**Product**
Vertical buffer cell with a belt conveyor. It stores product trays above one another while the next machine on a packing line is stopped.

**Who needs it, and why**
- Plants with short stoppages of up to four minutes and no floor space for a longer line.
- The line must be able to keep running, then take its trays back. Their order doesn't matter.

**What it must do**
- Hold eight trays of 400 × 300 × 100 mm, 20 kg each.
- Take in or give back a tray every 30 s, one at a time.
- Let an operator take out a stored tray by hand for inspection, without tools.
- Hold its load at a stop or power failure.

**Fits to the line**
- Belt top 700 mm above the floor. Trays travel with their long side along the belt.
- Axis of the outer end roller 2,000 mm in front of the tower's front frame.
- Supply 400 V three-phase, 16 A. Rated drive power 2.1 kW at most.

**Limits**
- Floor space 2.1 m wide by 3.4 m long, doors shut. Height 2.8 m.
- Empty mass 550 kg.
- Indoors, 10 to 35 °C.
- Guarding distances to ISO 13855.
- Lifting gear reachable from the side. No guard that comes off for service over 30 kg.

**Business**
- Ten cells a year.
- Build cost aim: €30,000, with labour and controls.
- We are a builder of handling machines with welding, turning, press brakes, routers, milling, laser cutting, saws, 3D printing and a paint line. We stock steel tube, plate, bar and our own aluminium sections. Suppliers offer castings, forgings, mouldings, gears, grinding, anodising and standard machine parts.

---

**What the brief comes down to**

- A full store is 8 × 20 = 160 kg.
- Most of the room for storing lies between the 700 mm belt and the 2,800 mm ceiling.
- Ten cells a year at €30,000 rule out moulds, casting patterns and large welding fixtures. Money goes to bought drives and safety parts, so their number must stay low.

**Decisions**

1. **Two columns of four, one each side of the belt.** A single column of eight above the belt needs seven pitches. The drive head takes 407 mm above the top platform, which leaves (2,800 − 407 − 698) / 7 = 242 mm a pitch. The transfer fork reaches 207 mm above a platform, the unloading dip takes 45 mm and the next platform's edge 25 mm: 277 mm. It doesn't fit. Four levels at 480 mm pitch do, with room for a hand. The top platform then stands at 2,138 mm.

2. **Platforms that pack together.** A rigid rack of four would have to sink 3 × 480 = 1,440 mm to load its top shelf, and its lowest would then lie 742 mm below the floor. Fixed shelves with a travelling fork need another powered axis and moving cables on each lift. Instead, only the top carriage is driven. The other three lie packed at 90 mm pitch under belt level, and 12 mm drag rods draw them up one after another. The price is last in, first out, which the brief allows.

3. **One fork for both columns.** Driven belts on the platforms would mean eight motors that ride up and down. One cross slide above the entry belt pushes trays left or right with two paddles, 310 mm apart. It works over 455 mm each way, with 10 mm more to its buffers. The lift then dips 45 mm, and the 40 mm deep paddle blades come free of the tray.
   - Need: at a friction of 0.4, a whole tray on a 15° ramp asks 196 × tan(15° + 21.8°) = 147 N.
   - Drive: 0.32 N m × 10 × 0.85 / 0.0159 m = 171 N from a 100 W servo gearmotor.

4. **Lift drive.** Four loaded platforms with their carriages weigh about 1,030 N.
   - A 400 W servo (1.27 N m) gives about 800 N through a 25:1 worm gearbox. That is too little.
   - A 750 W servo gives 2.39 × 25 × 0.8 / 0.0318 = 1,500 N at 0.4 m/s. Two of 1 kW would break the 2.1 kW limit.
   - The gearbox is rated 51 N m, and the load asks 1,030 × 0.0318 = 33 N m. The brake can put 4 × 25 = 100 N m on it, and a broken tooth would drop the load, so the order asks for a short-time rating of 120 N m.
   - The 4 N m spring brake holds 4 × 25 / 0.0318 = 3,100 N.
   - Two 32 mm AT10 belts share the pull, so the carriage stays level. Their steel shaft is 30 mm thick: 1,950 N on each pulley, 95 mm from its bearing, gives 1,950 × 95 / 2,651 = 70 MPa in the full section. The pulley keyways raise it locally, and the drive shaft's 20 mm end carries the torque and the overhung gearbox as well. Its life under both has to be worked out.

5. **Carriages.** Each runs on two size 20 rails with one ball block on each. A tray stands about 270 mm out from the blocks: 200 × 0.27 / 2 = 27 N m a block, against a static rating of about 200. Platforms are 2 mm aluminium sheet of about 1.6 kg. Steel would add some 3 kg each, or 24 kg to the cell and 120 N to each lift.

6. **Nests.** Acetal rails 10 mm high and a 3 mm threshold hold a tray with 4 mm of play a side. The fork leaves 5 mm. Edges that a tray meets are sloped 15° to its travel.

7. **Frame.** Welded steel tube needs a fixture, straightening and paint, and then brackets for every pane and sensor. Our 45 mm slotted section needs only saw, drill and tap, and its slots hold panes, sensors and ducts. The four main posts are 90 × 90 mm. This choice serves the cost aim most.

8. **Belts.** The conveyor and the entry belt are 300 mm wide. The conveyor's drive sits at the tower end, with a 180 W gearmotor of 17 N m: 17 / 0.03 = 567 N, where one tray drags with 80 N. A 50 W drum motor turns the entry belt, as there is no room beside it for a gearmotor. It gives 150 N. Polyethylene guides leave a tray 0.5 mm a side.

9. **Keeping hands out.** Polycarbonate panes close the tower's four sides, except for two openings. A clear roof at 2,400 mm keeps arms from reaching in over them. It is cut out round the lift motors, and comes off before they do. Its 5 mm sheet sags some 18 mm in the middle, which leaves 130 mm above the highest tray. Trays enter through a clear tunnel with a light curtain. The left rear bay stays open for taking trays by hand, behind a curtain over its whole height. With 14 mm resolution and a 0.1 s stop, ISO 13855 asks 2,000 × 0.1 = 200 mm. The nearest paddle is 225 mm from the front curtain, and the nearest platform 250 mm from the rear one. The entry belt's end is nearer still to the rear curtain: 550 − 343 = 207 mm.

10. **Guides that grow.** A 25 K rise lengthens the metre of guide between its fixed screw and the tunnel by about 3.8 mm, and with some grades of polyethylene by 1,000 × 25 × 0.0002 = 5 mm. Room of 4 mm would be too little for these. The tunnel's roof stops 6 mm short of the lintel, the deck lies 6 mm behind the guides, and their outer screws have 6 mm of play in the bed.

**How the pieces are made**

- Frame bars: 6063 section, sawn, drilled and tapped in jigs. Cross holes are placed so that they don't meet in a core.
- Brackets, arms and carriage plates: 6061 plate, laser-cut, then drilled. Blocks with belt teeth are milled.
- Platforms, decks and beds: 5052 sheet, hard anodised, since trays or belts slide on them.
- Shafts, rods and rollers: turned, with ground bearing seats on the shafts and journals.
- Cabinet: 1.2 mm steel sheet, folded, welded, then coated.
- Bought: rails and blocks, belts, pulleys, bearings, gearboxes, motors, curtains, all control units.

**Cables**

No motor or sensor rides on a moving carriage, so there are no cable chains. Lift cables climb the left front post in a duct and cross inside the hood. The other motor cables and the sensor trunks run down that post and under the frame. Door leads hang in 100 mm loops beside the hinge.

**Putting it together, and getting back in**

1. Build the glazed front frame, and bolt the cross slide to it.
2. Build each lift wall complete with carriages, belts and drive, and close both on the front frame.
3. Slide in the entry belt from the rear, then fit rear frame, side guards and hood.
4. Roll up the finished conveyor and tie it to the sill.
5. Add the cabinet and lay the cables. Close the hood's sides and the roof last.

For service, four bolts free a side panel, which then lifts off its hooks. Four screws free a side of the hood, and ten the roof. A locking pin through an upright is meant to hold the carriages while a belt or motor is changed. Whether pin, upright and ball blocks bear the 1,030 N on one side of the carriage must be calculated before release.

**Check against the brief**

- Eight trays of 20 kg: met, four on each lift, whose drive gives 1,500 N for a load of 1,030 N. At one every 30 s they cover 8 × 30 = 240 s, the four minutes asked: met.
- 30 s a tray: about 11 s on the belts, 4 s for slide and dip, 3 s for the lift, so near 20 s with ramps. To be tested.
- Tray taken by hand: missed. Only the left column's lower levels are within reach. The right column stands behind panes, and its trays leave only by the conveyor. In the left column a tray's middle lies 350 + 200 = 550 mm inside the rear curtain, where the NIOSH lifting equation allows 23 × 250 / 550 = 10 kg at most. The top platform of a full column, at 2,138 mm, is too high for most people. The control must instead send the tray out to the conveyor, and a panel must close the rear bay, so that no arm comes under a raised load. Lifting the tray off there is too much for one person as well: its middle lies 200 mm inside the conveyor's edge and 200 + 200 = 400 mm from the ankles, which allows 23 × 250 / 400 = 14 kg. Part of a guide must open by hand, so that the tray can be slid onto a table at belt height; whether the belt keeps its track under that pull is to be tested. Where the trays stored below the wanted one wait meanwhile has to be worked out.
- Load held at a stop: to be tested. Brake and gearbox hold it by the sums in decision 4, but keys, shaft, belts and belt clamps are in the holding path too.
- Belt top 700 mm, end roller 2,000 mm ahead: met. Long side along the belt: met, the guides stand 301 mm apart.
- 400 V, 16 A: supply and inlet match. Drive power 2 × 750 + 180 + 100 + 50 = 1,830 W of 2,100 W: met.
- Floor space: met, 1.87 m of 2.1 m over door handle and panel handles, 3.02 m of 3.4 m long.
- Height: met, 2,545 mm of 2,800 mm over the lift motors.
- Mass: to be weighed. The pieces add up to about 497 kg. Rear panel and floor strips, 2 m² at 6 kg, bring that to some 509 kg, before any heavier gearboxes. That is less than a tenth under the limit.
- 10 to 35 °C: to be tested. By the sum in decision 10, the whole 25 K take at most 5 of the guides' 6 mm; the cabinet's temperature is open.
- ISO 13855: distances met if everything stops within 0.1 s, with the response of curtain and relay included. To be tested. The entry belt's end has only 7 mm to spare, so after a longer stop the rear curtain must move out, unless the panel already closes its bay.
- Side access: partly met. Carriages, rails, belts and shafts can be reached, but the screws of carriages, rails and belt clamps face the tower's inside; missed for the lift motors: the hood's upper arms stand before their screws, and they come out upward once the roof is off. How these arms can give way has to be worked out. A gearbox comes out sideways once its motor and the hood's side are off. With its arm it needs 118 mm to leave its shaft, and has 123; a hood 100 mm shallower would leave it 23. A question to the buyer: may the inward screws be reached from the rear? Both rear bays then need panels that come off. Guard under 30 kg: a panel has 8.7 kg of panes and about 11 kg of profile, so some 22 kg with fittings; the roof has about 12 kg. To be weighed.
- €30,000: not costed. Undriven platforms, one shared fork, sawn profile and the absence of tooling serve it.
- Also open: whether a gearbox of this size is sold with the short-time rating of 120 N m, the reach through the gaps at the floor, 60 mm under the side panels, 105 mm under the front and rear frames and 157 mm beside the front posts, and the trays' tolerance in width, for which the guides leave 1 mm in all. Strips down to the floor must close off that reach. How they leave way for the cables that enter under the rear frame and beside the left front post has to be worked out.

What this list still asks for isn't in the model that follows yet. It can't be released for building until all of it is settled.

design.py (build123d, millimetres) builds the pieces and their assembly, and ends with product, the parts list, where each made piece names the folder of its shop programs. Part 1 of 5:

FILE: design.py
"""Vertical buffer cell: two lifts of four platforms in a guarded tower, with infeed conveyor, entry belt, cross slide and cabinet.

The top platform of each lift is clamped to two toothed belts. The three below it lie packed under belt level
and are drawn up one after another by drag rods. 
Trays come out last in, first out, a lift goes no lower than its dip.
A lift slows to 50 mm/s where it picks up a platform. Screws on moving pieces and on roller axles go in with thread locker."""

import math
from collections import defaultdict
from contextlib import contextmanager
from functools import cache
from typing import NamedTuple

from build123d import *


X, Y, Z = Vector(1, 0, 0), Vector(0, 1, 0), Vector(0, 0, 1)
BOTH = (-1, 1)
SIDES = {-1: "left", 1: "right"}
ON_BASE = (Align.CENTER, Align.CENTER, Align.MIN)
EDGE_BREAK = 0.4  # on the cut edges of plates that a hand meets

# Trays
TRAY_WIDTH, TRAY_LENGTH = 300, 400  # the 400 x 300 module of ISO 3394, 100 high
LEAD_IN = 15  # degrees to a tray's travel, on every edge that it meets
TAPER = math.tan(math.radians(LEAD_IN))

# Slotted profile on the 45 grid with 10 mm slots: the maker's house section for all its frames, with thin lips and M8 cores
CELL, HALF = 45, 22.5
SLOT, SLOT_ROOM, LIP = 10, 20, 3
CORE, CORE_BORE, WEB = 16.5, 6.8, 1.2
SKIN, POST_SKIN, CORNER = 1.5, 1.6, 3
SLOT_DEPTH = HALF - CORE / 2
KEY_HOLE, KEY_HOLE_DEPTH, HEAD_ROOM, END_THREAD = 14.5, 8, 15, 24

# Main frame
TOP, POST_FOOT = 2400, 70
POST_X, POST_Y = 740, 375
INNER_X, INNER_Y = POST_X - CELL, POST_Y - CELL
OUTER_X, OUTER_Y = POST_X + CELL, POST_Y + CELL
BASE_Z, CROWN_Z = 127.5, TOP - HALF
BASE_TOP = BASE_Z + HALF
FOOT_PLATE = 20

# Guards
FRONT_Y, REAR_Y = -OUTER_Y + HALF, OUTER_Y + HALF
FRONT_SPAN = 2 * (INNER_X - CELL)
SILL_Z, LINTEL_Z, HEADER_Z, JAMB_X = 530, 830, 1967.5, 330
STILE_BOLTS, LINTEL_BOLTS = (300, 1100, 1880), (-500, -150, 150, 500)
GUARD_X, GUARD_Y, GUARD_FOOT = OUTER_X + CELL + HALF, -POST_Y + HALF, 60
REAR_SPAN, SIDE_SPAN = 2 * GUARD_X - CELL, REAR_Y - GUARD_Y - CELL
SPACER_LEVELS = (180, 1290, 2320)
PANEL_GAP, PANEL_RAIL_Z, PANEL_BOLTS = 5.5, 1290, (400, 1900)
HOOK, HOOK_LIP, HOOK_BOLTS, STUD_HEAD, STUD_RISE = 5, 8, (-25, -50), 20, 30
PANEL_SPAN, PANEL_TOP = SIDE_SPAN - 2 * (PANEL_GAP + CELL), TOP - CELL - HOOK_LIP - 4
PANEL_LEVELS = (GUARD_FOOT + HALF, PANEL_RAIL_Z, PANEL_TOP - HALF)
HANDLE_PITCH = 120
HOOD_HEIGHT, HOOD_REACH = 405, 280  # a gearbox with its arm needs 118 to leave its shaft
HOOD_Y, HOOD_LEVELS = -POST_Y - HOOD_REACH - HALF, (TOP - HOOD_HEIGHT + HALF, CROWN_Z)
PANE, PANE_BITE, GASKET_BACK, GASKET_LIP, GASKET_SQUEEZE = 5, 7, 2, 2, 0.4
BAY_FOOT, BAY_TOP = BASE_TOP + CELL, TOP - 2 * CELL
BAY_MIDDLE, BAY_WIDTH, REAR_BITE = (BAY_FOOT + BAY_TOP) / 2, (REAR_SPAN - CELL) / 2, 12

# Light curtains of 14 mm resolution. All drives stand still within 0.1 s, for which ISO 13855 asks 200 to the nearest thing that moves
CURTAIN_Y, CURTAIN_WIDTH, CURTAIN_DEPTH = 550, 30, 15
INFEED_CURTAIN, INFEED_FIELD, INFEED_CURTAIN_Z, CURTAIN_LUG, CURTAIN_LUG_BOLTS = 120, 110, 758, 8, (23, 43)
REAR_CURTAIN, REAR_FIELD, REAR_CURTAIN_BOLTS = 2170, 2120, (-950, 0, 950)
CHEEK, CHEEK_BOLTS, APRON_BOLTS = 2, (-1000, -600, -200, 200, 600, 1000), (-780, -430, -80)
CHEEK_SLOT = 12  # gives a stick's outer screws 3.5 either way
TUNNEL, TUNNEL_FOOT, TUNNEL_START, TUNNEL_END, TUNNEL_BOLTS = 4, 702, -540, -368, (-520, -450)
MUTING_Z, MUTING_OFFSETS, MUTING_FACE, MUTING_LENGTH, BEAM_HOLE = 721, {-1: 55, 1: 75}, 157, 55, 36
BEAM_SLOT, BEAM_SLOT_DEPTH = 16, 10  # opens a guide's beam hole to the top
GUIDE_GROWTH = 6  # room for the guides as these warm: at their screws, before the deck, and before the lintel for the tunnel that they carry
MASK_LOW_HOLE, MASK_HIGH_HOLE, HOOD_HOLE = (225, 600), (280, 740), (-640, -470)  # cable ways

# Lifts, measured on their wall: x along it, y up, z from the uprights into the tower
BELT_LEVEL = 700
LOAD_LEVEL = BELT_LEVEL - 2  # a platform's threshold then stands level with the deck wings
SHELVES, SHELF_PITCH = 4, 480
PACKED_PITCH, DIP, OVERRUN = 90, 45, 10  # every buffer stands OVERRUN beyond the last working position
SWITCH_LEAD = 30  # a lift that passes an end switch at over 50 mm/s is braked, which takes 24 from full speed
LOWEST, HIGHEST = LOAD_LEVEL - DIP - OVERRUN, LOAD_LEVEL + (SHELVES - 1) * SHELF_PITCH
LIFT_LEVEL = {-1: HIGHEST, 1: LOAD_LEVEL}
PLATFORM_LENGTH, PLATFORM_WIDTH, PLATFORM_EDGE, PLATFORM_SHEET, PLATFORM_START = 600, 430, 25, 2, 60
THRESHOLD, THRESHOLD_WIDTH, THRESHOLD_AT = 3, 40, 404
NEST_RAIL, NEST_HEIGHT, NEST_HOOK, NEST_FLARE = 20, 10, 40, 15
NEST_PLAY = 4  # a side, which is less than the fork leaves
NEST_HALF, NEST_BACK = TRAY_LENGTH / 2 + NEST_PLAY, THRESHOLD_AT - THRESHOLD_WIDTH / 2 - TRAY_WIDTH - 2 * NEST_PLAY
UPRIGHT_X = 150
RAIL_X = UPRIGHT_X + HALF
RAIL_WIDTH, RAIL_HEIGHT, RAIL_PITCH, RAIL_SEAT = 20, 17.5, 60, 9  # size 20 profile rail, ISO 12090-1
BLOCK_WIDTH, BLOCK_LENGTH, BLOCK_HEIGHT, BLOCK_HOLES = 44, 77.5, 30, (32, 36)
RAIL_FOOT, LIFT_RAIL = 283, 1870
CARRIAGE_LENGTH, CARRIAGE_HEIGHT, CARRIAGE = 510, 80, 12
CARRIAGE_DROP = PLATFORM_SHEET + CARRIAGE_HEIGHT / 2
ARM_X, ARM_LENGTH, ARM_ROOT, ARM_TIP, ARM = 135, 435, 70, 20, 10
ARM_BOLTS, PLATFORM_BOLTS = (12, 58), (42, THRESHOLD_AT)
ARM_WINDOWS = ((100, 36), (155, 30), (205, 25), (250, 20))  # place and diameter
ROD, ROD_PITCH, ROD_OFFSET, COLLAR, COLLAR_HEIGHT = 12, 30, 45, 22, 40
ROD_BUSH, BUSH_TIGHT, BUSH_FLANGE = 16, 0.2, 3
LUG_DEPTH, LUG_HEIGHT = 58, 30
LOCKING_PIN, LOCKING_HOLE, LOCKING_LENGTH, CLIP_WIRE, CLIP_AT = 12, 12.2, 100, 3, CELL + 3
BUFFER_X, BUFFER = 90, PACKED_PITCH - CARRIAGE_HEIGHT
SHAFT, DRIVE_LEVEL, IDLER_LEVEL = 20, 2270, 215
SHAFT_BODY, BODY_HALF, SHAFT_CONE = 30, 268, 20  # 1950 N on each pulley bend it with 70 MPa, and tilt the pulleys a quarter of a degree
SHAFT_HALF = INNER_Y - 7  # a belt passes between shaft and post once the bearing is slid back
BELT_X, BELT_WIDTH, BELT_BACK = 220, 32, 2
TEETH, AT10, PULLEY_RADIUS, TOOTH_FLANK = 20, 10, 30.9, 25  # AT10 pulley, ISO 17396
SMALL_KEY, KEY, PULLEY_KEY, KEY_LENGTH, KEY_X = 5, 6, 8, 36, BELT_X + 6  # DIN 6885 A
KEY_HEIGHT, KEY_SEAT = {5: 5, 6: 6, 8: 7}, {5: 3, 6: 3.5, 8: 4}
FLANGE_PITCH, FLANGE_LENGTH, FLANGE, FLANGE_HOLE = 90, 113, 11, 12  # UCFL204
CLAMP_WIDTH, CLAMP_HEIGHT, CLAMP_HOLES, CLAMP_PLATE = 64, 76, (50, 60), 6
CLAMP_BLOCK = HALF + PULLEY_RADIUS - BLOCK_HEIGHT - CARRIAGE
GEARBOX_GAP, GEARBOX_WIDTH, GEARBOX_CIRCLE, WORM_OFFSET, MOTOR_SEAT = 20, 92, 85, 50, 80  # size 050 worm gearbox
REACTION_ARM, REACTION_REACH, RUBBER_BUSH = 10, 190, 22
SET_COLLAR, SET_COLLAR_WIDTH = 32, 14  # DIN 705 A
GEARBOX_X = OUTER_Y + GEARBOX_GAP + GEARBOX_WIDTH / 2
MOTOR, MOTOR_LENGTH, MOTOR_CIRCLE, MOTOR_SPIGOT, MOTOR_FLANGE = 110, 195, 130, 95, 12
PLUG_OFFSET, PLUG_PITCH = 75, 32
JACK_BLOCK, TENSION_PITCH = 12, 80
SENSOR_PITCH, SENSOR_FOOT, SWITCH_HEIGHT, PHOTOCELL_HEIGHT = 34, 10, 27, 40

# Conveyor and entry belt
BAND_WIDTH, BAND, BED = 300, 3, 4
RIB, RIB_HEIGHT, RIB_GROOVE, RIB_GROOVE_DEPTH = 6, 3, 8, 4  # the entry belt's K6 guide rib
ROLLER, ROLLER_LENGTH, ROLLER_BORE, CROWN, CROWN_LENGTH = 60, 302, 28, 0.4, 60
ROLLER_Z, BEAM_Z, BEAM_X = BELT_LEVEL - BAND - ROLLER / 2, BELT_LEVEL - BAND - BED - HALF, 175
FRAME_HALF, CROSS_SPAN = BEAM_X + HALF, 2 * BEAM_X - CELL
HEAD_Y, TAIL_Y, ENTRY_Y, NOSE = -470, -2420, 310, 25
BEAM_START, BEAM_LENGTH, ENTRY_LENGTH = TAIL_Y + NOSE, HEAD_Y - TAIL_Y - 2 * NOSE, 2 * (ENTRY_Y - NOSE)
STANDS, BRACE_Z, CASTOR_HEIGHT = (-2100, -840), 430, 100
CASTOR_WHEEL, CASTOR_TRAIL = 75, 26
TIES = (-2200, -1680, -1160, -640)
ENTRY_TIES, ENTRY_LEGS, DECK_BOLTS, WING_BOLTS = (-150, 150), (-200, 200), (-272, -248), (-160, 0, 160)
GUIDE_WIDTH, GUIDE_HEIGHT, GUIDE_START, GUIDE_LENGTH, GUIDE_PLAY = 40, 48, -2445, 2015, 0.5
GUIDE_X, GUIDE_BOLTS = (TRAY_WIDTH + GUIDE_WIDTH) / 2 + GUIDE_PLAY, (-2310, -1880, -1450, -1020, -590, -510)
GUIDE_OUTSIDE = GUIDE_X + GUIDE_WIDTH / 2
GUIDE_MOUTH, GUIDE_FLARE, REBATE, REBATE_HEIGHT, GUIDE_SINK = 37, 15, 4, 3.5, 2
END_PLATE_LENGTH, END_PLATE_BOLTS, AXLE_PLATE, BEARING_PLATE = 110, (50, 90), 10, 12
JOURNAL, BEARING, BEARING_WIDTH, AXLE = 15, 32, 9, 20  # bearing 6002
DRUM_FLATS, DRUM_FLAT_LENGTH, DRUM_FORK_PLAY = 14, 5, 0.3  # the ends of the drum motor's axle
HOUSING_BORE, FLOATING_BORE, SEAT_RADIUS = BEARING - 0.02, BEARING + 0.02, (JOURNAL + 0.01) / 2  # N7, G7 and k6, for bearings with C3 clearance
PLUG, PLUG_LENGTH, PLUG_TIGHT = 30, 40, 0.07
GEARMOTOR_X, GEARMOTOR_WIDTH, GEARMOTOR_BORE, TORQUE_ARM = 260, 63, 14, 85  # size 030 worm gearbox
DECK, DECK_HALF, DECK_GAP = 2.5, POST_X - PLATFORM_START - PLATFORM_WIDTH - 5, 18
BELT_ROOM, WING, WING_LENGTH, FEATHER = BAND_WIDTH / 2 + 3, 4, 470, 1  # a bevel runs out to an edge FEATHER thick
DECK_JACK_X, DECK_JACK = 100, 156
NIP_BAR, NIP_WIDTH, NIP_OFFSET, NIP_PITCH = 8, 60, 59, 30
GUSSET, GUSSET_LUG = 20, 15

# Cross slide, measured on its beam: x along it, y up, z to the rear
STROKE = POST_X - PLATFORM_START - PLATFORM_WIDTH / 2
SLIDE_BLOCK_X, SLIDE_RAIL = 65, 1170
STRIKER_AT, STRIKER_SIZE, STRIKER, STRIKER_PITCH = (123, 25), (30, 24), 28, 16
SLIDE_PLATE, PADDLE, PADDLE_X, PADDLE_LENGTH, PADDLE_BOLTS = 10, 10, 160, 500, (30, 60)
SLIDE_LOW, SLIDE_HIGH, BLADE_LOW, BLADE_HIGH = -25, 75, -70, -30
SLIDE_BELT_Y, SLIDE_BELT_WIDTH, SLIDE_BELT_BACK = 47, 16, 1.5
AT5, SLIDE_PULLEY_RADIUS, SLIDE_PULLEY_X = 5, 15.3, 620  # AT5 pulley, ISO 17396
PADDLE_NOSE, BRACE_START, BRACE_WIDTH, BRACE_BOLTS = 35, 10, 90, (25, 85)
LINK_SIZE, LINK_HOLES, GRIP_PLATE = (50, 42), (32, 28), 8
LINK = BLOCK_HEIGHT + HALF - SLIDE_PULLEY_RADIUS - SLIDE_BELT_BACK
BRIDGE_Y, BRIDGE, BRIDGE_PITCH, GEARHEAD_CIRCLE = 64, 6, 90, 34
SLIDE_SWITCH_X = STROKE + PADDLE_X + PADDLE / 2

# Field wiring
FIELD_BOX_X, FIELD_PORTS = 520, [25 * k - 87.5 for k in range(8)]
FLOOR_DUCT_Y, RISER_Z, LOW_RISER_Z = -345, 1400, 405
STATION_Z, CONVEYOR_STATIONS = 1200, (-2100, -760)
INTERLOCK, INTERLOCK_PITCH = 44, 24
FIELD_BOX_PITCH, STATION_PITCH = 220, 80
CLIP_LANES, POWER_LANES, CLIP_RISE, BOND_Z = (-15, -9, 9, 15), (-11, 11), 4, 740

# Cabinet, measured from the middle of its lower back edge: x toward the tower, y toward the door, z up
CASE_WIDTH, CASE_DEPTH, CASE_HEIGHT, CASE_SHEET = 600, 250, 800, 1.2
STAND_GAP = 5
CASE_X, CASE_Y, CASE_Z = -635, -OUTER_Y - STAND_GAP - CASE_WIDTH / 2, 980
DOOR_DEPTH, DOOR_GAP, DOOR_HEIGHT = 20, 1, CASE_HEIGHT - 4
HEM, HEM_RADIUS, HEM_SETBACK = 6, CASE_SHEET / 2, 2  # leg, inside radius, and how far short of a flange's ends it stops
DOOR_FACE = CASE_DEPTH + DOOR_GAP + DOOR_DEPTH
RIM_HEIGHT, RIM_INSET, SEAL, SEAL_WIDTH = 15, 13.5, 7, 12  # the rim squeezes the seal by a third
STAND_DEPTH, STAND_FOOT, SKIRT_Z, SKIRT_SHEET = 270, 30, 610, 1
STAND_X, SKIRT_HEIGHT = CASE_WIDTH / 2 - HALF, CASE_Z - SKIRT_Z - 2
STAND_RAILS, STAND_TIES = (SKIRT_Z + HALF, CASE_Z - HALF), (SKIRT_Z + HALF + CELL, CASE_Z - HALF - CELL)
STAND_ANCHORS = (BASE_Z, SILL_Z)
HINGE, HINGE_OFFSET, HINGE_PIN, HINGE_LENGTH, HINGE_LEVELS, HINGE_PLAY = 14, 8, 6, 15, (130, 670), 0.5
BACKPLATE_SIZE, BACKPLATE, BACKPLATE_BOLTS, STANDOFF = (520, 700), 5, (490, 670), 20
DRIVE_ROW, DRIVE_BOLT_PITCH, DRIVE_PLACES = 230, 180, (-200, -120, -40, 60, 160)
DIN_ROWS, DUCT_ROWS, ROW_LENGTH, ROW_BOLT_PITCH = (20, -150, -300), (105, -65, -230), 460, 420
MOTOR_GLANDS, MOTOR_GLAND_DEPTH = (-220, -180, -140, -100, -60, -20, 60), 150
FIELD_GLANDS, FIELD_GLAND_DEPTH = (-200, -160, 60, 100, 140), 35
LOCK_AT, ISOLATOR_AT, DOOR_STUD_AT = (-259, 0), (160, DIN_ROWS[1]), (240, -330)
CONTROLS = {"Signal lamp": (0, 170), "Stop button": (0, 100), "Touch panel": (125, 60), "Reset button": (0, 20),
            "Start button": (0, -30), "Halt button": (0, -80), "Mode switch": (0, -130)}
LOOP_X, LOOP_PITCH, LOOP_SAG, LOOP_WIDTH, LOOM_Y, LEAD_DEPTH = 272, 5, 100, 50, 110, 35  # the door's leads
FLOOR_STUD_AT, LINE_SOCKET = (250, 110), -20
FAN_AT, OUTLET_AT, VENT, VENT_PITCH, FAN_DEPTH, FILTER_DEPTH = (0, -250), (0, 290), 114, 105, 25, 10  # 120 mm fan


# ---------------------------------------------------------------- features

TAP_DRILL = {4: 3.3, 5: 4.2, 6: 5, 8: 6.8, 10: 8.5, 12: 11, 16: 14}
PITCH = {4: 0.7, 5: 0.8, 6: 1, 8: 1.25, 10: 1.5, 12: 1, 16: 2, 20: 1.5, 22: 1.5}
CLEAR = {4: 4.5, 5: 5.5, 6: 6.6, 8: 9}
COUNTERBORE = {5: 10, 6: 11, 8: 15}


class Bore(NamedTuple):
    """A hole from a point on a face. kind: through, blind (ends in the drill's point), flat (counterbore) or seat (bored to size)."""

    at: tuple
    along: Vector
    d: float
    depth: float
    kind: str = "through"
    tap: int = 0
    thread: float = 0
    sink: float = 0


class Bevel(NamedTuple):
    """A lead-in on an edge that runs along x at y. It faces toward out * y, and takes depth off the face at z, which looks toward up * z."""

    x0: float
    x1: float
    y: float
    z: float
    out: int
    up: int
    depth: float


def grid(width, height):
    return [(i * width / 2, j * height / 2) for i in BOTH for j in BOTH]


def circle_of_four(d):
    return grid(d / math.sqrt(2), d / math.sqrt(2))


def through(points, thickness, d, sink=0):
    return [Bore((x, y, thickness), -Z, d, thickness, sink=sink) for x, y in points]


def tapped(points, thickness, m):
    return [Bore((x, y, thickness), -Z, TAP_DRILL[m], thickness, tap=m, thread=thickness) for x, y in points]


def counterbored(points, thickness, m, depth):
    return through(points, thickness, CLEAR[m]) + [Bore((x, y, thickness), -Z, COUNTERBORE[m], depth, "flat") for x, y in points]


def blind_tap(at, along, m, thread):
    return Bore(at, along, TAP_DRILL[m], thread + 4, "blind", m, thread)


def seat(at, up=Z, right=None):
    """The place whose z axis is up and whose x axis is right."""
    return Plane(origin=at, x_dir=right, z_dir=up).location


def block(x0, x1, y0, y1, z0, z1, mode=Mode.ADD):
    with Locations((x0, y0, z0)):
        Box(x1 - x0, y1 - y0, z1 - z0, align=Align.MIN, mode=mode)


def boss(d, length, at=(0, 0, 0), along=Z, mode=Mode.ADD):
    with Locations(seat(at, along)):
        Cylinder(d / 2, length, align=ON_BASE, mode=mode)


def pocket(d, length, at=(0, 0, 0), along=Z):
    boss(d, length, at, along, Mode.SUBTRACT)


def hole_form(hole):
    """The room that drill, tap and countersink leave."""
    radius, mouth = hole.d / 2, max(hole.d, hole.tap) / 2
    wall = [(hole.sink / 2, 0), (mouth, hole.sink / 2 - mouth)] if hole.sink else [(mouth, 0)]
    wall += [(mouth, hole.thread), (radius, hole.thread), (radius, hole.depth)] if mouth > radius and hole.thread < hole.depth else [(mouth, hole.depth)]
    point = hole.depth + (0.3 * hole.d if hole.kind == "blind" else 0)
    with BuildPart() as room:
        revolve(half_section([(0, 0), *wall, (0, point)]), Axis.Z)
    return seat(hole.at, hole.along) * room.part


def drill(holes):
    if holes:
        add([hole_form(hole) for hole in holes], mode=Mode.SUBTRACT)


def outline(points, radius=0, plane=Plane.XY):
    with BuildSketch(plane) as sketch:
        with BuildLine():
            Polyline(*points, close=True)
        make_face()
        if radius:
            fillet(sketch.vertices(), radius)
    return sketch.sketch


def rounded(width, height, radius, at=(0, 0, 0)):
    with BuildSketch(Plane(origin=at)) as sketch:
        RectangleRounded(width, height, radius)
    return sketch.sketch


def half_section(points):
    """(radius, z) points of a turned piece."""
    return outline(points, plane=Plane.XZ)


def break_edges(plate):
    chamfer(plate.edges().filter_by(Plane.XY), EDGE_BREAK)


def bevel(bevels):
    for b in bevels:
        wedge = [(b.y, b.z), (b.y - b.out * b.depth / TAPER, b.z), (b.y, b.z - b.up * b.depth)]
        extrude(outline(wedge, plane=Plane.YZ.offset(b.x0)), b.x1 - b.x0, dir=X, mode=Mode.SUBTRACT)


def ramps(length, width, height, edge):
    """A lead-in along both sides of a flat strip."""
    return [Bevel(-length / 2, length / 2, s * width / 2, height, s, 1, height - edge) for s in BOTH]


def tooth_grooves(grooves, top, width):
    """Grooves along x for the teeth of an AT belt, ISO 17396."""
    with BuildSketch(Plane.YZ) as sketch:
        with Locations((0, top - grooves["depth"] / 2)):
            with GridLocations(grooves["pitch"], 0, grooves["count"], 1):
                mouth = grooves["floor"] + 2 * grooves["depth"] * math.tan(math.radians(TOOTH_FLANK))
                Trapezoid(mouth, grooves["depth"], 90 - TOOTH_FLANK, rotation=180)
    extrude(sketch.sketch, width / 2, both=True, mode=Mode.SUBTRACT)


def both_ends(points):
    return [(r, -z) for r, z in reversed(points)] + points


def both_sides(points):
    return points + [(-x, y) for x, y in reversed(points)]


def folded(path, sheet, plane=Plane.XY):
    """Section of a sheet whose outside follows path, with square bends to the left at an inside radius of one thickness."""
    corners = [Vector(p) for p in path]
    inward = [Z.cross((b - a).normalized()) * sheet for a, b in zip(corners, corners[1:])]
    inside = [p + sum(inward[max(k - 1, 0):k + 1], Vector()) for k, p in enumerate(corners)]
    with BuildSketch(plane) as sketch:
        with BuildLine():
            FilletPolyline(*corners, radius=2 * sheet)
            FilletPolyline(*inside, radius=sheet)
            Line(corners[0], inside[0])
            Line(corners[-1], inside[-1])
        make_face()
    return sketch.sketch


def hem(outside, top, sheet, plane):
    """Section of an upright wall's edge, which is turned inward from this height."""
    radius, side = HEM_RADIUS + sheet, math.copysign(1, outside)
    with BuildSketch(plane) as sketch:
        with Locations((outside - side * radius, top)):
            Circle(radius)
            Circle(HEM_RADIUS, mode=Mode.SUBTRACT)
            Rectangle(2 * radius, radius, align=(Align.CENTER, Align.MAX), mode=Mode.SUBTRACT)
            with Locations((side * (sheet / 2 - radius), 0)):
                Rectangle(sheet, HEM, align=(Align.CENTER, Align.MAX))
    return sketch.sketch


def key_outline(width, floor, z):
    with BuildSketch(Plane((floor, 0, z), Z, X)) as sketch:
        SlotOverall(KEY_LENGTH, width)
    return sketch.sketch


# ---------------------------------------------------------------- profiles

SQUARE, DOUBLE, QUAD = (1, 1), (2, 1), (2, 2)
PAIR = (-HALF, HALF)


class Bolt(NamedTuple):
    """A screw across a profile, put in at face; its head bears on the last core that it passes. It enters a tapped core, or a slot nut beyond a gap."""

    face: Vector
    across: float
    along: float
    gap: float | None

    @property
    def line(self):
        return abs(self.face.X), self.across, self.along


class Bar(NamedTuple):
    cells: tuple
    length: float
    tapped: tuple = (0, 1)  # the ends whose cores are tapped M8
    bolts: list = []
    holes: list = []


def bolts(faces, places, start=0, across=(0,), gap=None):
    return [Bolt(face, a, p - start, gap) for face in faces for a in across for p in places]


def cell_centres(count):
    return [(k - (count - 1) / 2) * CELL for k in range(count)]


def width_along(bar, bolt):
    return CELL * bar.cells[0 if bolt.face.X else 1]


def bolt_point(bar, bolt, depth=0):
    return bolt.face * (width_along(bar, bolt) / 2 - depth) + (Y if bolt.face.X else X) * bolt.across + Z * bolt.along


def bar_holes(bar):
    holes, passed = list(bar.holes), set()
    for bolt in bar.bolts:
        mouth = bolt_point(bar, bolt)
        holes.append(Bore(tuple(mouth), -bolt.face, KEY_HOLE, width_along(bar, bolt) - CELL + KEY_HOLE_DEPTH))
        if bolt.line not in passed:
            passed.add(bolt.line)
            holes.append(Bore(tuple(mouth), -bolt.face, CLEAR[8], width_along(bar, bolt)))
    cores = [(x, y) for x in cell_centres(bar.cells[0]) for y in cell_centres(bar.cells[1])]
    return holes + [Bore((x, y, end * bar.length), -Z if end else Z, CORE_BORE, END_THREAD + 4, tap=8, thread=END_THREAD) for end in bar.tapped for x, y in cores]


@cache
def profile_section(cells):
    skin = POST_SKIN if cells == QUAD else SKIN
    room, core = SLOT_ROOM / 2, CORE / 2
    slot = [(SLOT / 2, HALF + 1), (SLOT / 2, HALF - LIP), (room, HALF - LIP), (room, room + WEB), (core - WEB, core)]
    void = [(HALF - room - skin, HALF - skin), (HALF - room - skin, room + skin - WEB), (HALF - core, core - WEB), (HALF - core, -HEAD_ROOM / 2 if cells == QUAD else 0)]
    with BuildSketch() as section:
        RectangleRounded(cells[0] * CELL, cells[1] * CELL, CORNER)
        for quarter in range(4):
            wide, deep = cells[quarter % 2], cells[1 - quarter % 2]
            row, columns = cell_centres(deep)[-1], cell_centres(wide)
            with Locations(Rot(0, 0, 90 * quarter) * Pos(0, row)):
                with Locations(*[(u, 0) for u in columns]):
                    Polygon(*[(-u, v) for u, v in slot], *reversed(slot), align=None, mode=Mode.SUBTRACT)
                with Locations((columns[-1] + (room + HALF) / 2, (room + HALF) / 2)):
                    Rectangle(HALF - room - 2 * skin, HALF - room - 2 * skin, mode=Mode.SUBTRACT)
                with Locations((columns[-1] + HALF - skin, HALF - skin)):
                    Polygon((0, 0), (-WEB, 0), (0, -WEB), align=None)
                if wide == 2:
                    Polygon(*[(-u, v) for u, v in void], *reversed(void), align=None, mode=Mode.SUBTRACT)
        if cells == QUAD:
            Rectangle(CELL - HEAD_ROOM - 2 * skin, CELL - HEAD_ROOM - 2 * skin, mode=Mode.SUBTRACT)
        with GridLocations(CELL, CELL, *cells):
            Circle(CORE_BORE / 2, mode=Mode.SUBTRACT)
    return section.sketch


def profile(bar):
    with BuildPart() as part:
        extrude(profile_section(bar.cells), bar.length, dir=Z)
        drill(bar_holes(bar))
    return part.part


BEAM_BOLTS = bolts([-Y], (BASE_Z, CROWN_Z), POST_FOOT, PAIR)
FRONT_LEVELS = (BASE_Z, SILL_Z, LINTEL_Z, HEADER_Z)
JAMBS, POST_SLOTS = (-JAMB_X, JAMB_X), [s * POST_X + k for s in BOTH for k in PAIR]


def bearing_taps(slots):
    """M10 across the cores behind a post's inner face, for a drive shaft's bearing"""
    places = [(x, DRIVE_LEVEL + s * FLANGE_PITCH / 2 - POST_FOOT) for x in slots for s in BOTH]
    return ([Bore((x, CELL, z), -Y, 11, KEY_HOLE_DEPTH) for x, z in places]
            + [Bore((x, CELL - SLOT_DEPTH, z), -Y, TAP_DRILL[10], CORE, tap=10, thread=CORE) for x, z in places])


def front_post(side):
    sideways = bolts([side * X], STILE_BOLTS, POST_FOOT, (-HALF,), gap=0) + bolts([side * X], (LINTEL_Z,), POST_FOOT, (HALF,))
    shaft_way = Bore((-side * HALF, -CELL, DRIVE_LEVEL - POST_FOOT), Y, SHAFT + 5, 2 * CELL)
    return Bar(QUAD, TOP - POST_FOOT, (0,), BEAM_BOLTS + sideways, [shaft_way] + bearing_taps([-side * HALF]))


def guard_post(face, sideways):
    return Bar(SQUARE, TOP - GUARD_FOOT, (), bolts([face], (CROWN_Z,), GUARD_FOOT) + bolts([face], PANEL_BOLTS, GUARD_FOOT, gap=PANEL_GAP) + sideways)


def stand_bolts(face):
    return bolts([X, -X], STAND_RAILS, STAND_FOOT) + bolts([face], STAND_TIES, STAND_FOOT)


REAR_RAIL_BOLTS = bolts([X], (0,), -REAR_SPAN / 2) + bolts([Y], POST_SLOTS, -REAR_SPAN / 2, (-HALF,), gap=0)
REAR_RAIL_CORES = (BASE_Z, BASE_Z + CELL, CROWN_Z - CELL)
# For service a pin goes through an upright, just under the top carriage at any of its levels
LOCKING_HOLES = [Bore((HALF, -HALF, LOAD_LEVEL + k * SHELF_PITCH - PLATFORM_SHEET - PACKED_PITCH - BASE_TOP), Y, LOCKING_HOLE, CELL) for k in range(SHELVES)]
UPRIGHT_SLOTS = [s * UPRIGHT_X + k for s in BOTH for k in PAIR]
PARKING_HOLE = Bore((HALF, 0, UPRIGHT_X + CELL), -X, LOCKING_HOLE, CELL)

BARS = {
    "Left front post": front_post(-1),
    "Right front post": front_post(1),
    "Rear post": Bar(QUAD, TOP - POST_FOOT, (0,), BEAM_BOLTS, bearing_taps(PAIR)),
    "Side beam": Bar(DOUBLE, 2 * INNER_Y, bolts=bolts([Y], UPRIGHT_SLOTS, -INNER_Y, (HALF,))),
    "Upright": Bar(DOUBLE, TOP - CELL - BASE_TOP, holes=LOCKING_HOLES),
    "Stop bar": Bar(SQUARE, 2 * (UPRIGHT_X + CELL), (), bolts([X], UPRIGHT_SLOTS, -UPRIGHT_X - CELL, gap=0), [PARKING_HOLE]),
    "Front stile": Bar(SQUARE, HEADER_Z - BASE_Z + CELL, (), bolts([X], FRONT_LEVELS, BASE_Z - HALF)),
    "Front base rail": Bar(SQUARE, FRONT_SPAN, bolts=bolts([Y], (-BEAM_X, BEAM_X), -FRONT_SPAN / 2)),
    "Sill": Bar(SQUARE, FRONT_SPAN, bolts=bolts([-X], JAMBS, -FRONT_SPAN / 2)),
    "Lintel": Bar(SQUARE, FRONT_SPAN, bolts=bolts([X], JAMBS, -FRONT_SPAN / 2) + bolts([-X], (0,), -FRONT_SPAN / 2) + bolts([Y], LINTEL_BOLTS, -FRONT_SPAN / 2, gap=0)),
    "Header": Bar(SQUARE, FRONT_SPAN, bolts=bolts([X], (0,), -FRONT_SPAN / 2)),
    "Jamb": Bar(SQUARE, LINTEL_Z - SILL_Z - CELL),
    "Front mullion": Bar(SQUARE, HEADER_Z - LINTEL_Z - CELL),
    "Rear top rail": Bar(DOUBLE, REAR_SPAN, bolts=REAR_RAIL_BOLTS),
    "Rear base rail": Bar(DOUBLE, REAR_SPAN, bolts=REAR_RAIL_BOLTS + bolts([Y], (-BEAM_X, BEAM_X), -REAR_SPAN / 2, (HALF,))),
    "Rear mullion": Bar(SQUARE, BAY_TOP - BAY_FOOT, bolts=bolts([-X], (BAY_MIDDLE,), BAY_FOOT)),
    "Rear middle rail": Bar(SQUARE, BAY_WIDTH),
    "Left guard post": guard_post(-Y, bolts([-X], SPACER_LEVELS, GUARD_FOOT, gap=CELL)),
    "Right guard post": guard_post(-Y, bolts([X], SPACER_LEVELS, GUARD_FOOT, gap=CELL)),
    "Left corner post": guard_post(Y, bolts([-X], REAR_RAIL_CORES, GUARD_FOOT)),
    "Right corner post": guard_post(Y, bolts([X], (*REAR_RAIL_CORES, BAY_MIDDLE), GUARD_FOOT)),
    "Guard rail": Bar(SQUARE, SIDE_SPAN),
    "Guard spacer": Bar(SQUARE, CELL, (), holes=through([(0, 0)], CELL, CLEAR[8])),
    "Panel stile": Bar(SQUARE, PANEL_TOP - GUARD_FOOT, (), bolts([X], PANEL_LEVELS, GUARD_FOOT)),
    "Panel rail": Bar(SQUARE, PANEL_SPAN),
    "Hood rail": Bar(SQUARE, 2 * GUARD_X + CELL, (), bolts([X], (-GUARD_X, GUARD_X), -GUARD_X - HALF) + bolts([Y], (CELL - GUARD_X, GUARD_X - CELL), -GUARD_X - HALF)),
    "Hood post": Bar(SQUARE, HOOD_HEIGHT - 2 * CELL),
    "Hood arm": Bar(DOUBLE, HOOD_REACH, (0,), bolts([X], (HOOD_REACH - HALF,), gap=0)),
    "Slide beam": Bar(SQUARE, 2 * INNER_X),
    "Floor bearer": Bar(SQUARE, REAR_Y - FRONT_Y - CELL, bolts=bolts([-X], ENTRY_LEGS, FRONT_Y + HALF)),
    "Entry leg": Bar(SQUARE, BEAM_Z - HALF - BASE_TOP),
    "Entry beam": Bar(SQUARE, ENTRY_LENGTH, (), bolts([Y, -Y], ENTRY_TIES, -ENTRY_LENGTH / 2) + bolts([X], ENTRY_LEGS, -ENTRY_LENGTH / 2)),
    "Conveyor beam": Bar(SQUARE, BEAM_LENGTH, (), bolts([Y, -Y], TIES, BEAM_START) + bolts([X], STANDS, BEAM_START)),
    "Cross member": Bar(SQUARE, CROSS_SPAN),
    "Conveyor leg": Bar(SQUARE, BEAM_Z - HALF - CASTOR_HEIGHT, bolts=bolts([X], (BRACE_Z,), CASTOR_HEIGHT)),
    "Leg brace": Bar(SQUARE, CROSS_SPAN, bolts=bolts([X], (CROSS_SPAN / 2,))),
    "Stringer": Bar(SQUARE, STANDS[1] - STANDS[0] - CELL),
    "Stand post": Bar(SQUARE, CASE_Z + CASE_HEIGHT - STAND_FOOT, (0,), stand_bolts(-Y) + bolts([-X], STAND_ANCHORS, STAND_FOOT, gap=PANEL_GAP)),
    "Stand leg": Bar(SQUARE, CASE_Z - STAND_FOOT, (0,), stand_bolts(Y)),
    "Stand rail": Bar(SQUARE, CASE_WIDTH - 2 * CELL),
    "Stand tie": Bar(SQUARE, STAND_DEPTH - CELL),
}


def make_left_front_post():
    return profile(BARS["Left front post"])


def make_right_front_post():
    return profile(BARS["Right front post"])


def make_rear_post():
    return profile(BARS["Rear post"])


def make_side_beam():
    return profile(BARS["Side beam"])


def make_upright():
    return profile(BARS["Upright"])


def make_stop_bar():
    return profile(BARS["Stop bar"])


def make_front_stile():
    return profile(BARS["Front stile"])


def make_front_base_rail():
    return profile(BARS["Front base rail"])


def make_sill():
    return profile(BARS["Sill"])


def make_lintel():
    return profile(BARS["Lintel"])


def make_header():
    return profile(BARS["Header"])


def make_jamb():
    return profile(BARS["Jamb"])


def make_front_mullion():
    return profile(BARS["Front mullion"])


def make_rear_top_rail():
    return profile(BARS["Rear top rail"])


def make_rear_base_rail():
    return profile(BARS["Rear base rail"])


def make_rear_mullion():
    return profile(BARS["Rear mullion"])


def make_rear_middle_rail():
    return profile(BARS["Rear middle rail"])


def make_left_guard_post():
    return profile(BARS["Left guard post"])


def make_right_guard_post():
    return profile(BARS["Right guard post"])


def make_left_corner_post():
    return profile(BARS["Left corner post"])


def make_right_corner_post():
    return profile(BARS["Right corner post"])


def make_guard_rail():
    return profile(BARS["Guard rail"])


def make_guard_spacer():
    return profile(BARS["Guard spacer"])


def make_panel_stile():
    return profile(BARS["Panel stile"])


def make_panel_rail():
    return profile(BARS["Panel rail"])


def make_hood_rail():
    return profile(BARS["Hood rail"])


def make_hood_post():
    return profile(BARS["Hood post"])


def make_hood_arm():
    return profile(BARS["Hood arm"])


def make_slide_beam():
    return profile(BARS["Slide beam"])


def make_floor_bearer():
    return profile(BARS["Floor bearer"])


def make_entry_leg():
    return profile(BARS["Entry leg"])


def make_entry_beam():
    return profile(BARS["Entry beam"])


def make_conveyor_beam():
    return profile(BARS["Conveyor beam"])


def make_cross_member():
    return profile(BARS["Cross member"])


def make_conveyor_leg():
    return profile(BARS["Conveyor leg"])


def make_leg_brace():
    return profile(BARS["Leg brace"])


def make_stringer():
    return profile(BARS["Stringer"])


def make_stand_post():
    return profile(BARS["Stand post"])


def make_stand_leg():
    return profile(BARS["Stand leg"])


def make_stand_rail():
    return profile(BARS["Stand rail"])


def make_stand_tie():
    return profile(BARS["Stand tie"])


# ---------------------------------------------------------------- panes

# Clear width and height of each glazed opening
OPENINGS = {
    "Upper": ((FRONT_SPAN - CELL) / 2, HEADER_Z - LINTEL_Z - CELL),
    "Middle": (FRONT_SPAN / 2 - JAMB_X - HALF, LINTEL_Z - SILL_Z - CELL),
    "Lower": (FRONT_SPAN, SILL_Z - BASE_Z - CELL),
    "Rear": (BAY_WIDTH, (BAY_TOP - BAY_FOOT - CELL) / 2),
    "Upper side": (PANEL_SPAN, PANEL_LEVELS[2] - PANEL_LEVELS[1] - CELL),
    "Lower side": (PANEL_SPAN, PANEL_LEVELS[1] - PANEL_LEVELS[0] - CELL),
    "Hood front": (REAR_SPAN, HOOD_HEIGHT - 2 * CELL),
    "Lower strip": (CELL, SPACER_LEVELS[1] - SPACER_LEVELS[0] - CELL),
    "Upper strip": (CELL, SPACER_LEVELS[2] - SPACER_LEVELS[1] - CELL),
}


def pane(width, height, bite=PANE_BITE):
    with BuildPart() as part:
        with BuildSketch():
            Rectangle(width + 2 * bite, height + 2 * bite)
        extrude(amount=PANE)
    return part.part


def gasket(width, height, bite=PANE_BITE):
    """U-section strip from the roll, laid round the pane's edge. Its lips lie on the profile's face; its soft back takes the pane's growth."""
    with BuildPart() as part:
        with BuildSketch(Plane.XY.offset(PANE / 2)):
            Rectangle(width, height)
            Rectangle(width - 2 * GASKET_LIP, height - 2 * GASKET_LIP, mode=Mode.SUBTRACT)
        extrude(amount=SLOT / 2 + GASKET_LIP, both=True)
        with BuildSketch(Plane.XY.offset((PANE - SLOT) / 2)):
            Rectangle(width + 2 * (bite + GASKET_BACK), height + 2 * (bite + GASKET_BACK))
            Rectangle(width - 2 * GASKET_LIP, height - 2 * GASKET_LIP, mode=Mode.SUBTRACT)
        extrude(amount=SLOT)
        with Locations((0, 0, PANE / 2)):
            Box(width + 2 * bite, height + 2 * bite, PANE - 2 * GASKET_SQUEEZE, mode=Mode.SUBTRACT)
    return part.part


def make_upper_pane():
    return pane(*OPENINGS["Upper"])


def make_upper_gasket():
    return gasket(*OPENINGS["Upper"])


def make_middle_pane():
    return pane(*OPENINGS["Middle"])


def make_middle_gasket():
    return gasket(*OPENINGS["Middle"])


def make_lower_pane():
    return pane(*OPENINGS["Lower"])


def make_lower_gasket():
    return gasket(*OPENINGS["Lower"])


def make_rear_pane():
    return pane(*OPENINGS["Rear"], REAR_BITE)


def make_rear_gasket():
    return gasket(*OPENINGS["Rear"], REAR_BITE)


def make_upper_side_pane():
    return pane(*OPENINGS["Upper side"])


def make_upper_side_gasket():
    return gasket(*OPENINGS["Upper side"])


def make_lower_side_pane():
    return pane(*OPENINGS["Lower side"])


def make_lower_side_gasket():
    return gasket(*OPENINGS["Lower side"])


def make_hood_front_pane():
    return pane(*OPENINGS["Hood front"])


def make_hood_front_gasket():
    return gasket(*OPENINGS["Hood front"])


def make_lower_strip_pane():
    return pane(*OPENINGS["Lower strip"])


def make_lower_strip_gasket():
    return gasket(*OPENINGS["Lower strip"])


def make_upper_strip_pane():
    return pane(*OPENINGS["Upper strip"])


def make_upper_strip_gasket():
    return gasket(*OPENINGS["Upper strip"])


# ---------------------------------------------------------------- made pieces of the guards

HOOD_FLOOR_BOLTS = [(x, HOOD_Y) for x in (-700, -350, 0, 350, 700)] + [(s * (OUTER_X + HALF), HOOD_Y + 110) for s in BOTH]
HOOD_FLOOR_HOLES = through(HOOD_FLOOR_BOLTS + [(s * BEAM_X, FRONT_Y) for s in BOTH], PANE, CLEAR[6]) + through([HOOD_HOLE], PANE, 25)


def make_hood_floor():
    """Closes the hood from below; its tongue lies on the header, between the posts."""
    half = [(OUTER_X + 35, HOOD_Y - 17.5), (OUTER_X + 35, -OUTER_Y - 1), (INNER_X - 1, -OUTER_Y - 1), (INNER_X - 1, -POST_Y - 3)]
    with BuildPart() as part:
        extrude(outline(both_sides(half), 5), PANE, dir=Z)
        drill(HOOD_FLOOR_HOLES)
    return part.part


HOOD_SIDE_BOLTS = grid(HOOD_REACH - 100, HOOD_HEIGHT - CELL)
HOOD_SIDE_HOLES = through(HOOD_SIDE_BOLTS, PANE, CLEAR[6])


def make_hood_side():
    """Lies on the outside of the hood's arms, and comes off so that a gearbox can be taken out sideways."""
    with BuildPart() as part:
        extrude(rounded(HOOD_REACH - 2, HOOD_HEIGHT - CELL + 30, 5), PANE)
        drill(HOOD_SIDE_HOLES)
    return part.part


ROOF_FRONT, ROOF_BACK = HOOD_Y - HALF + 1, REAR_Y + HALF - 1
ROOF_BOLTS = [(x, y) for x in (-700, -250, 250, 700) for y in (HOOD_Y, REAR_Y)] + [(s * GUARD_X, (GUARD_Y + REAR_Y) / 2) for s in BOTH]
ROOF_HOLES = through(ROOF_BOLTS, PANE, CLEAR[6])


def make_roof():
    """Closes tower and hood from above; cut out round the caps of the posts and the lift motors."""
    with BuildPart() as part:
        with BuildSketch():
            with Locations((0, (ROOF_FRONT + ROOF_BACK) / 2)):
                Rectangle(2 * (GUARD_X + HALF - 1), ROOF_BACK - ROOF_FRONT)
            with Locations(*grid(2 * POST_X, 2 * POST_Y)):
                RectangleRounded(2 * CELL + 3, 2 * CELL + 3, CORNER, mode=Mode.SUBTRACT)
            with Locations(*[(s * GUARD_X, y) for s in BOTH for y in (GUARD_Y, REAR_Y)]):
                RectangleRounded(CELL + 3, CELL + 3, CORNER, mode=Mode.SUBTRACT)
            with Locations(*[(s * (POST_X - HALF - WORM_OFFSET), -GEARBOX_X) for s in BOTH]):
                Circle(MOTOR / 2 + 4, mode=Mode.SUBTRACT)
        extrude(amount=PANE)
        drill(ROOF_HOLES)
    return part.part


TUNNEL_HALF, TUNNEL_ROOF = GUIDE_OUTSIDE + TUNNEL, LINTEL_Z - HALF
TUNNEL_PATH = both_sides([(TUNNEL_HALF, TUNNEL_FOOT), (TUNNEL_HALF, TUNNEL_ROOF + TUNNEL)])
TUNNEL_TAB = (TUNNEL_END + OUTER_Y + GUIDE_GROWTH, 100)  # length and height of the walls' ends, which pass under the lintel


def tunnel_holes(side):
    places = ([(y, MUTING_Z, CLEAR[5]) for y in TUNNEL_BOLTS] + [(MUTING_OFFSETS[side] - CURTAIN_Y, MUTING_Z, 13)]
              + [(y - CURTAIN_Y, INFEED_CURTAIN_Z, CLEAR[4]) for y in CURTAIN_LUG_BOLTS])
    return [Bore((side * TUNNEL_HALF, z, TUNNEL_END - y), -side * X, d, TUNNEL) for y, z, d in places]


TUNNEL_HOLES = tunnel_holes(-1) + tunnel_holes(1)


def make_tunnel():
    """Stands on the guides, so that the only way into the tower is through the infeed curtain."""
    with BuildPart() as part:
        extrude(folded(TUNNEL_PATH, TUNNEL), TUNNEL_END - TUNNEL_START, dir=Z)
        block(-TUNNEL_HALF, TUNNEL_HALF, TUNNEL_FOOT + TUNNEL_TAB[1], TUNNEL_ROOF + TUNNEL, 0, TUNNEL_TAB[0], Mode.SUBTRACT)
        drill(TUNNEL_HOLES)
    return part.part


MASK_BOLTS = both_sides([(150, SILL_Z), (JAMB_X, SILL_Z + 45), (JAMB_X, LINTEL_Z - 55)])
MASK_HOLES = through(MASK_BOLTS, PANE, CLEAR[6]) + through(both_sides([MASK_LOW_HOLE, MASK_HIGH_HOLE]), PANE, 16)


def make_infeed_mask():
    """Closes the infeed opening beside the tunnel and under the deck."""
    half = [(JAMB_X + 15, SILL_Z - 15), (JAMB_X + 15, TUNNEL_ROOF - 1), (TUNNEL_HALF + 4.5, TUNNEL_ROOF - 1), (TUNNEL_HALF + 4.5, BELT_LEVEL - BAND - 2)]
    with BuildPart() as part:
        extrude(outline(both_sides(half), 5), PANE, dir=Z)
        drill(MASK_HOLES)
    return part.part


CHEEK_REACH, CHEEK_LAP = CURTAIN_Y - REAR_Y, 12.5
# The middle screw locates the stick; the outer ones lie in slots
CHEEK_HOLES = through([(x, 0) for x in CHEEK_BOLTS] + [(0, CHEEK_REACH)], CHEEK, CLEAR[5])
CHEEK_SLOTS = [(x, CHEEK_REACH) for x in REAR_CURTAIN_BOLTS if x]


def make_curtain_cheek():
    """Holds a stick of the rear curtain off the frame, and closes the side behind it."""
    width = CHEEK_LAP + CHEEK_REACH + CURTAIN_WIDTH / 2
    with BuildPart() as part:
        extrude(rounded(BAY_TOP - BAY_FOOT - 2, width, 5, (0, width / 2 - CHEEK_LAP, 0)), CHEEK)
        break_edges(part)
        drill(CHEEK_HOLES)
        with BuildSketch():
            with Locations(*CHEEK_SLOTS):
                SlotOverall(CHEEK_SLOT, CLEAR[5])
        extrude(amount=CHEEK, mode=Mode.SUBTRACT)
    return part.part


APRON_HOLES = through([(x, 0) for x in APRON_BOLTS], CHEEK, CLEAR[5])


def make_curtain_apron():
    """Closes the gap between a rear rail and the curtain's field; notched round the corner post."""
    left, post, right, back = 1 - GUARD_X - HALF, 1 - GUARD_X + HALF, -HALF - CHEEK - 1, CHEEK_REACH - CURTAIN_WIDTH / 2 - 1
    with BuildPart() as part:
        extrude(outline([(post, -CHEEK_LAP), (right, -CHEEK_LAP), (right, back), (left, back), (left, HALF + 1), (post, HALF + 1)], 3), CHEEK, dir=Z)
        break_edges(part)
        drill(APRON_HOLES)
    return part.part


HOOK_HOLES = through([(0, 0)], HOOK, CLEAR[8]) + through([(0, y) for y in HOOK_BOLTS], HOOK, CLEAR[5], sink=11.3)


def hook_plate(hand):
    """Stays on its post as the spacer of a panel bolt. Its cradle takes the panel's stud between a low lip and a high back stop."""
    edge, cradle, floor, foot = HALF - 0.5, STUD_HEAD / 2 + 0.25, STUD_RISE - STUD_HEAD / 2, HOOK_BOLTS[-1] - 12
    points = [(-edge, foot), (edge, foot), (edge, floor), (cradle + 5, floor + HOOK_LIP), (cradle, floor + HOOK_LIP), (cradle, floor),
              (-cradle, floor), (-cradle, STUD_RISE + STUD_HEAD), (-edge, STUD_RISE + STUD_HEAD)]
    with BuildPart() as part:
        extrude(outline([(hand * x, y) for x, y in points], 2), HOOK, dir=Z)
        drill(HOOK_HOLES)
    return part.part


def make_left_hook_plate():
    return hook_plate(-1)


def make_right_hook_plate():
    return hook_plate(1)


# ---------------------------------------------------------------- made pieces of the lifts

FOOT_PLATE_SINK = 9
FOOT_PLATE_HOLES = counterbored(grid(CELL, CELL), FOOT_PLATE, 8, FOOT_PLATE_SINK) + tapped([(0, 0)], FOOT_PLATE, 16)


def make_foot_plate():
    with BuildPart() as part:
        extrude(rounded(2 * CELL, 2 * CELL, CORNER), FOOT_PLATE)
        drill(FOOT_PLATE_HOLES)
    return part.part


BLOCK_BOLTS = [(s * RAIL_X + x, y) for s in BOTH for x, y in grid(*BLOCK_HOLES)]
CLAMP_BOLTS = [(s * BELT_X + x, y) for s in BOTH for x, y in grid(*CLAMP_HOLES)]
ARM_ROOT_BOLTS = [(s * ARM_X, CARRIAGE_HEIGHT / 2 - drop) for s in BOTH for drop in ARM_BOLTS]
LUG_PLACES = [(k - SHELVES / 2) * ROD_PITCH for k in range(SHELVES + 1)]  # each lug takes the next two, so that the rods pass one another

CARRIAGE_SINK = 5.5
CARRIAGE_HOLES = (counterbored(BLOCK_BOLTS, CARRIAGE, 5, CARRIAGE_SINK) + tapped(CLAMP_BOLTS, CARRIAGE, 6)
                  + through(ARM_ROOT_BOLTS, CARRIAGE, CLEAR[6]) + through([(x, 0) for x in LUG_PLACES], CARRIAGE, CLEAR[8])
                  + [blind_tap((s * BUFFER_X, -CARRIAGE_HEIGHT / 2, CARRIAGE / 2), Y, 6, 12) for s in BOTH])


def make_carriage_plate():
    with BuildPart() as part:
        extrude(rounded(CARRIAGE_LENGTH, CARRIAGE_HEIGHT, 4), CARRIAGE)
        drill(CARRIAGE_HOLES)
    return part.part


ARM_SHOULDER = 30
ARM_HOLES = ([blind_tap((0, -drop, ARM / 2), X, 6, 16) for drop in ARM_BOLTS]
             + [blind_tap((PLATFORM_START + y - BLOCK_HEIGHT - CARRIAGE, 0, ARM / 2), -Y, 4, 13) for y in PLATFORM_BOLTS])
ARM_LIGHTENING = [Bore((x, -12 - d / 2, ARM), -Z, d, ARM) for x, d in ARM_WINDOWS]


def make_platform_arm():
    with BuildPart() as part:
        extrude(outline([(0, 0), (0, -ARM_ROOT), (ARM_SHOULDER, -ARM_ROOT), (ARM_LENGTH, -ARM_TIP), (ARM_LENGTH, 0)], 2), ARM, dir=Z)
        drill(ARM_HOLES + ARM_LIGHTENING)
    return part.part


WALL_SCREWS, THRESHOLD_SCREWS = ([(s * ARM_X, y) for s in BOTH] for y in PLATFORM_BOLTS)
NEST_SCREWS = [(NEST_HALF + NEST_RAIL / 2, y) for y in (NEST_BACK - NEST_RAIL / 2, THRESHOLD_AT - 50)]
PLATFORM_HOLES = through(WALL_SCREWS + THRESHOLD_SCREWS + both_sides(NEST_SCREWS), PLATFORM_SHEET, CLEAR[4])


def make_platform():
    """Lies on its loading face. Three edges are folded; the one at the wall stays flat for the arms."""
    half, bend = PLATFORM_LENGTH / 2, 2 * PLATFORM_SHEET
    with BuildPart() as part:
        extrude(folded([(-half, PLATFORM_EDGE), (-half, 0), (half, 0), (half, PLATFORM_EDGE)], PLATFORM_SHEET, Plane.XZ), PLATFORM_WIDTH - bend, dir=Y)
        extrude(folded([(0, 0), (PLATFORM_WIDTH, 0), (PLATFORM_WIDTH, PLATFORM_EDGE)], PLATFORM_SHEET, Plane.YZ), half - bend, both=True)
        drill(PLATFORM_HOLES)
    return part.part


NEST_RAIL_HOLES = through(NEST_SCREWS, NEST_HEIGHT, CLEAR[4])


def make_nest_rail():
    """Two of these, one turned over, lead a tray onto a platform and hold it on three sides."""
    outside, tip, hook, back = NEST_HALF + NEST_RAIL, THRESHOLD_AT + THRESHOLD_WIDTH / 2, NEST_HALF - NEST_HOOK, NEST_BACK - NEST_RAIL
    mouth = [(outside, tip), (NEST_HALF + NEST_FLARE, tip), (NEST_HALF, tip - NEST_FLARE / TAPER)]
    with BuildPart() as part:
        extrude(outline(mouth + [(NEST_HALF, NEST_BACK), (hook, NEST_BACK), (hook, back), (outside, back)], 2), NEST_HEIGHT, dir=Z)
        drill(NEST_RAIL_HOLES)
    return part.part


THRESHOLD_BEVELS = ramps(TRAY_LENGTH, THRESHOLD_WIDTH, THRESHOLD, 0.1)
THRESHOLD_HOLES = through([(x, 0) for x, _ in THRESHOLD_SCREWS], THRESHOLD, CLEAR[4], sink=9)


def make_threshold():
    """The nest's fourth side: a tray is pushed over it, and drops behind it."""
    with BuildPart() as part:
        Box(TRAY_LENGTH, THRESHOLD_WIDTH, THRESHOLD, align=ON_BASE)
        bevel(THRESHOLD_BEVELS)
        drill(THRESHOLD_HOLES)
    return part.part


LUG_HOLES = (through([(-ROD_PITCH / 2, ROD_OFFSET)], LUG_HEIGHT, CLEAR[8]) + through([(ROD_PITCH / 2, ROD_OFFSET)], LUG_HEIGHT, ROD_BUSH)
             + [blind_tap((s * ROD_PITCH / 2, 0, LUG_HEIGHT / 2), Y, 8, 16) for s in BOTH])
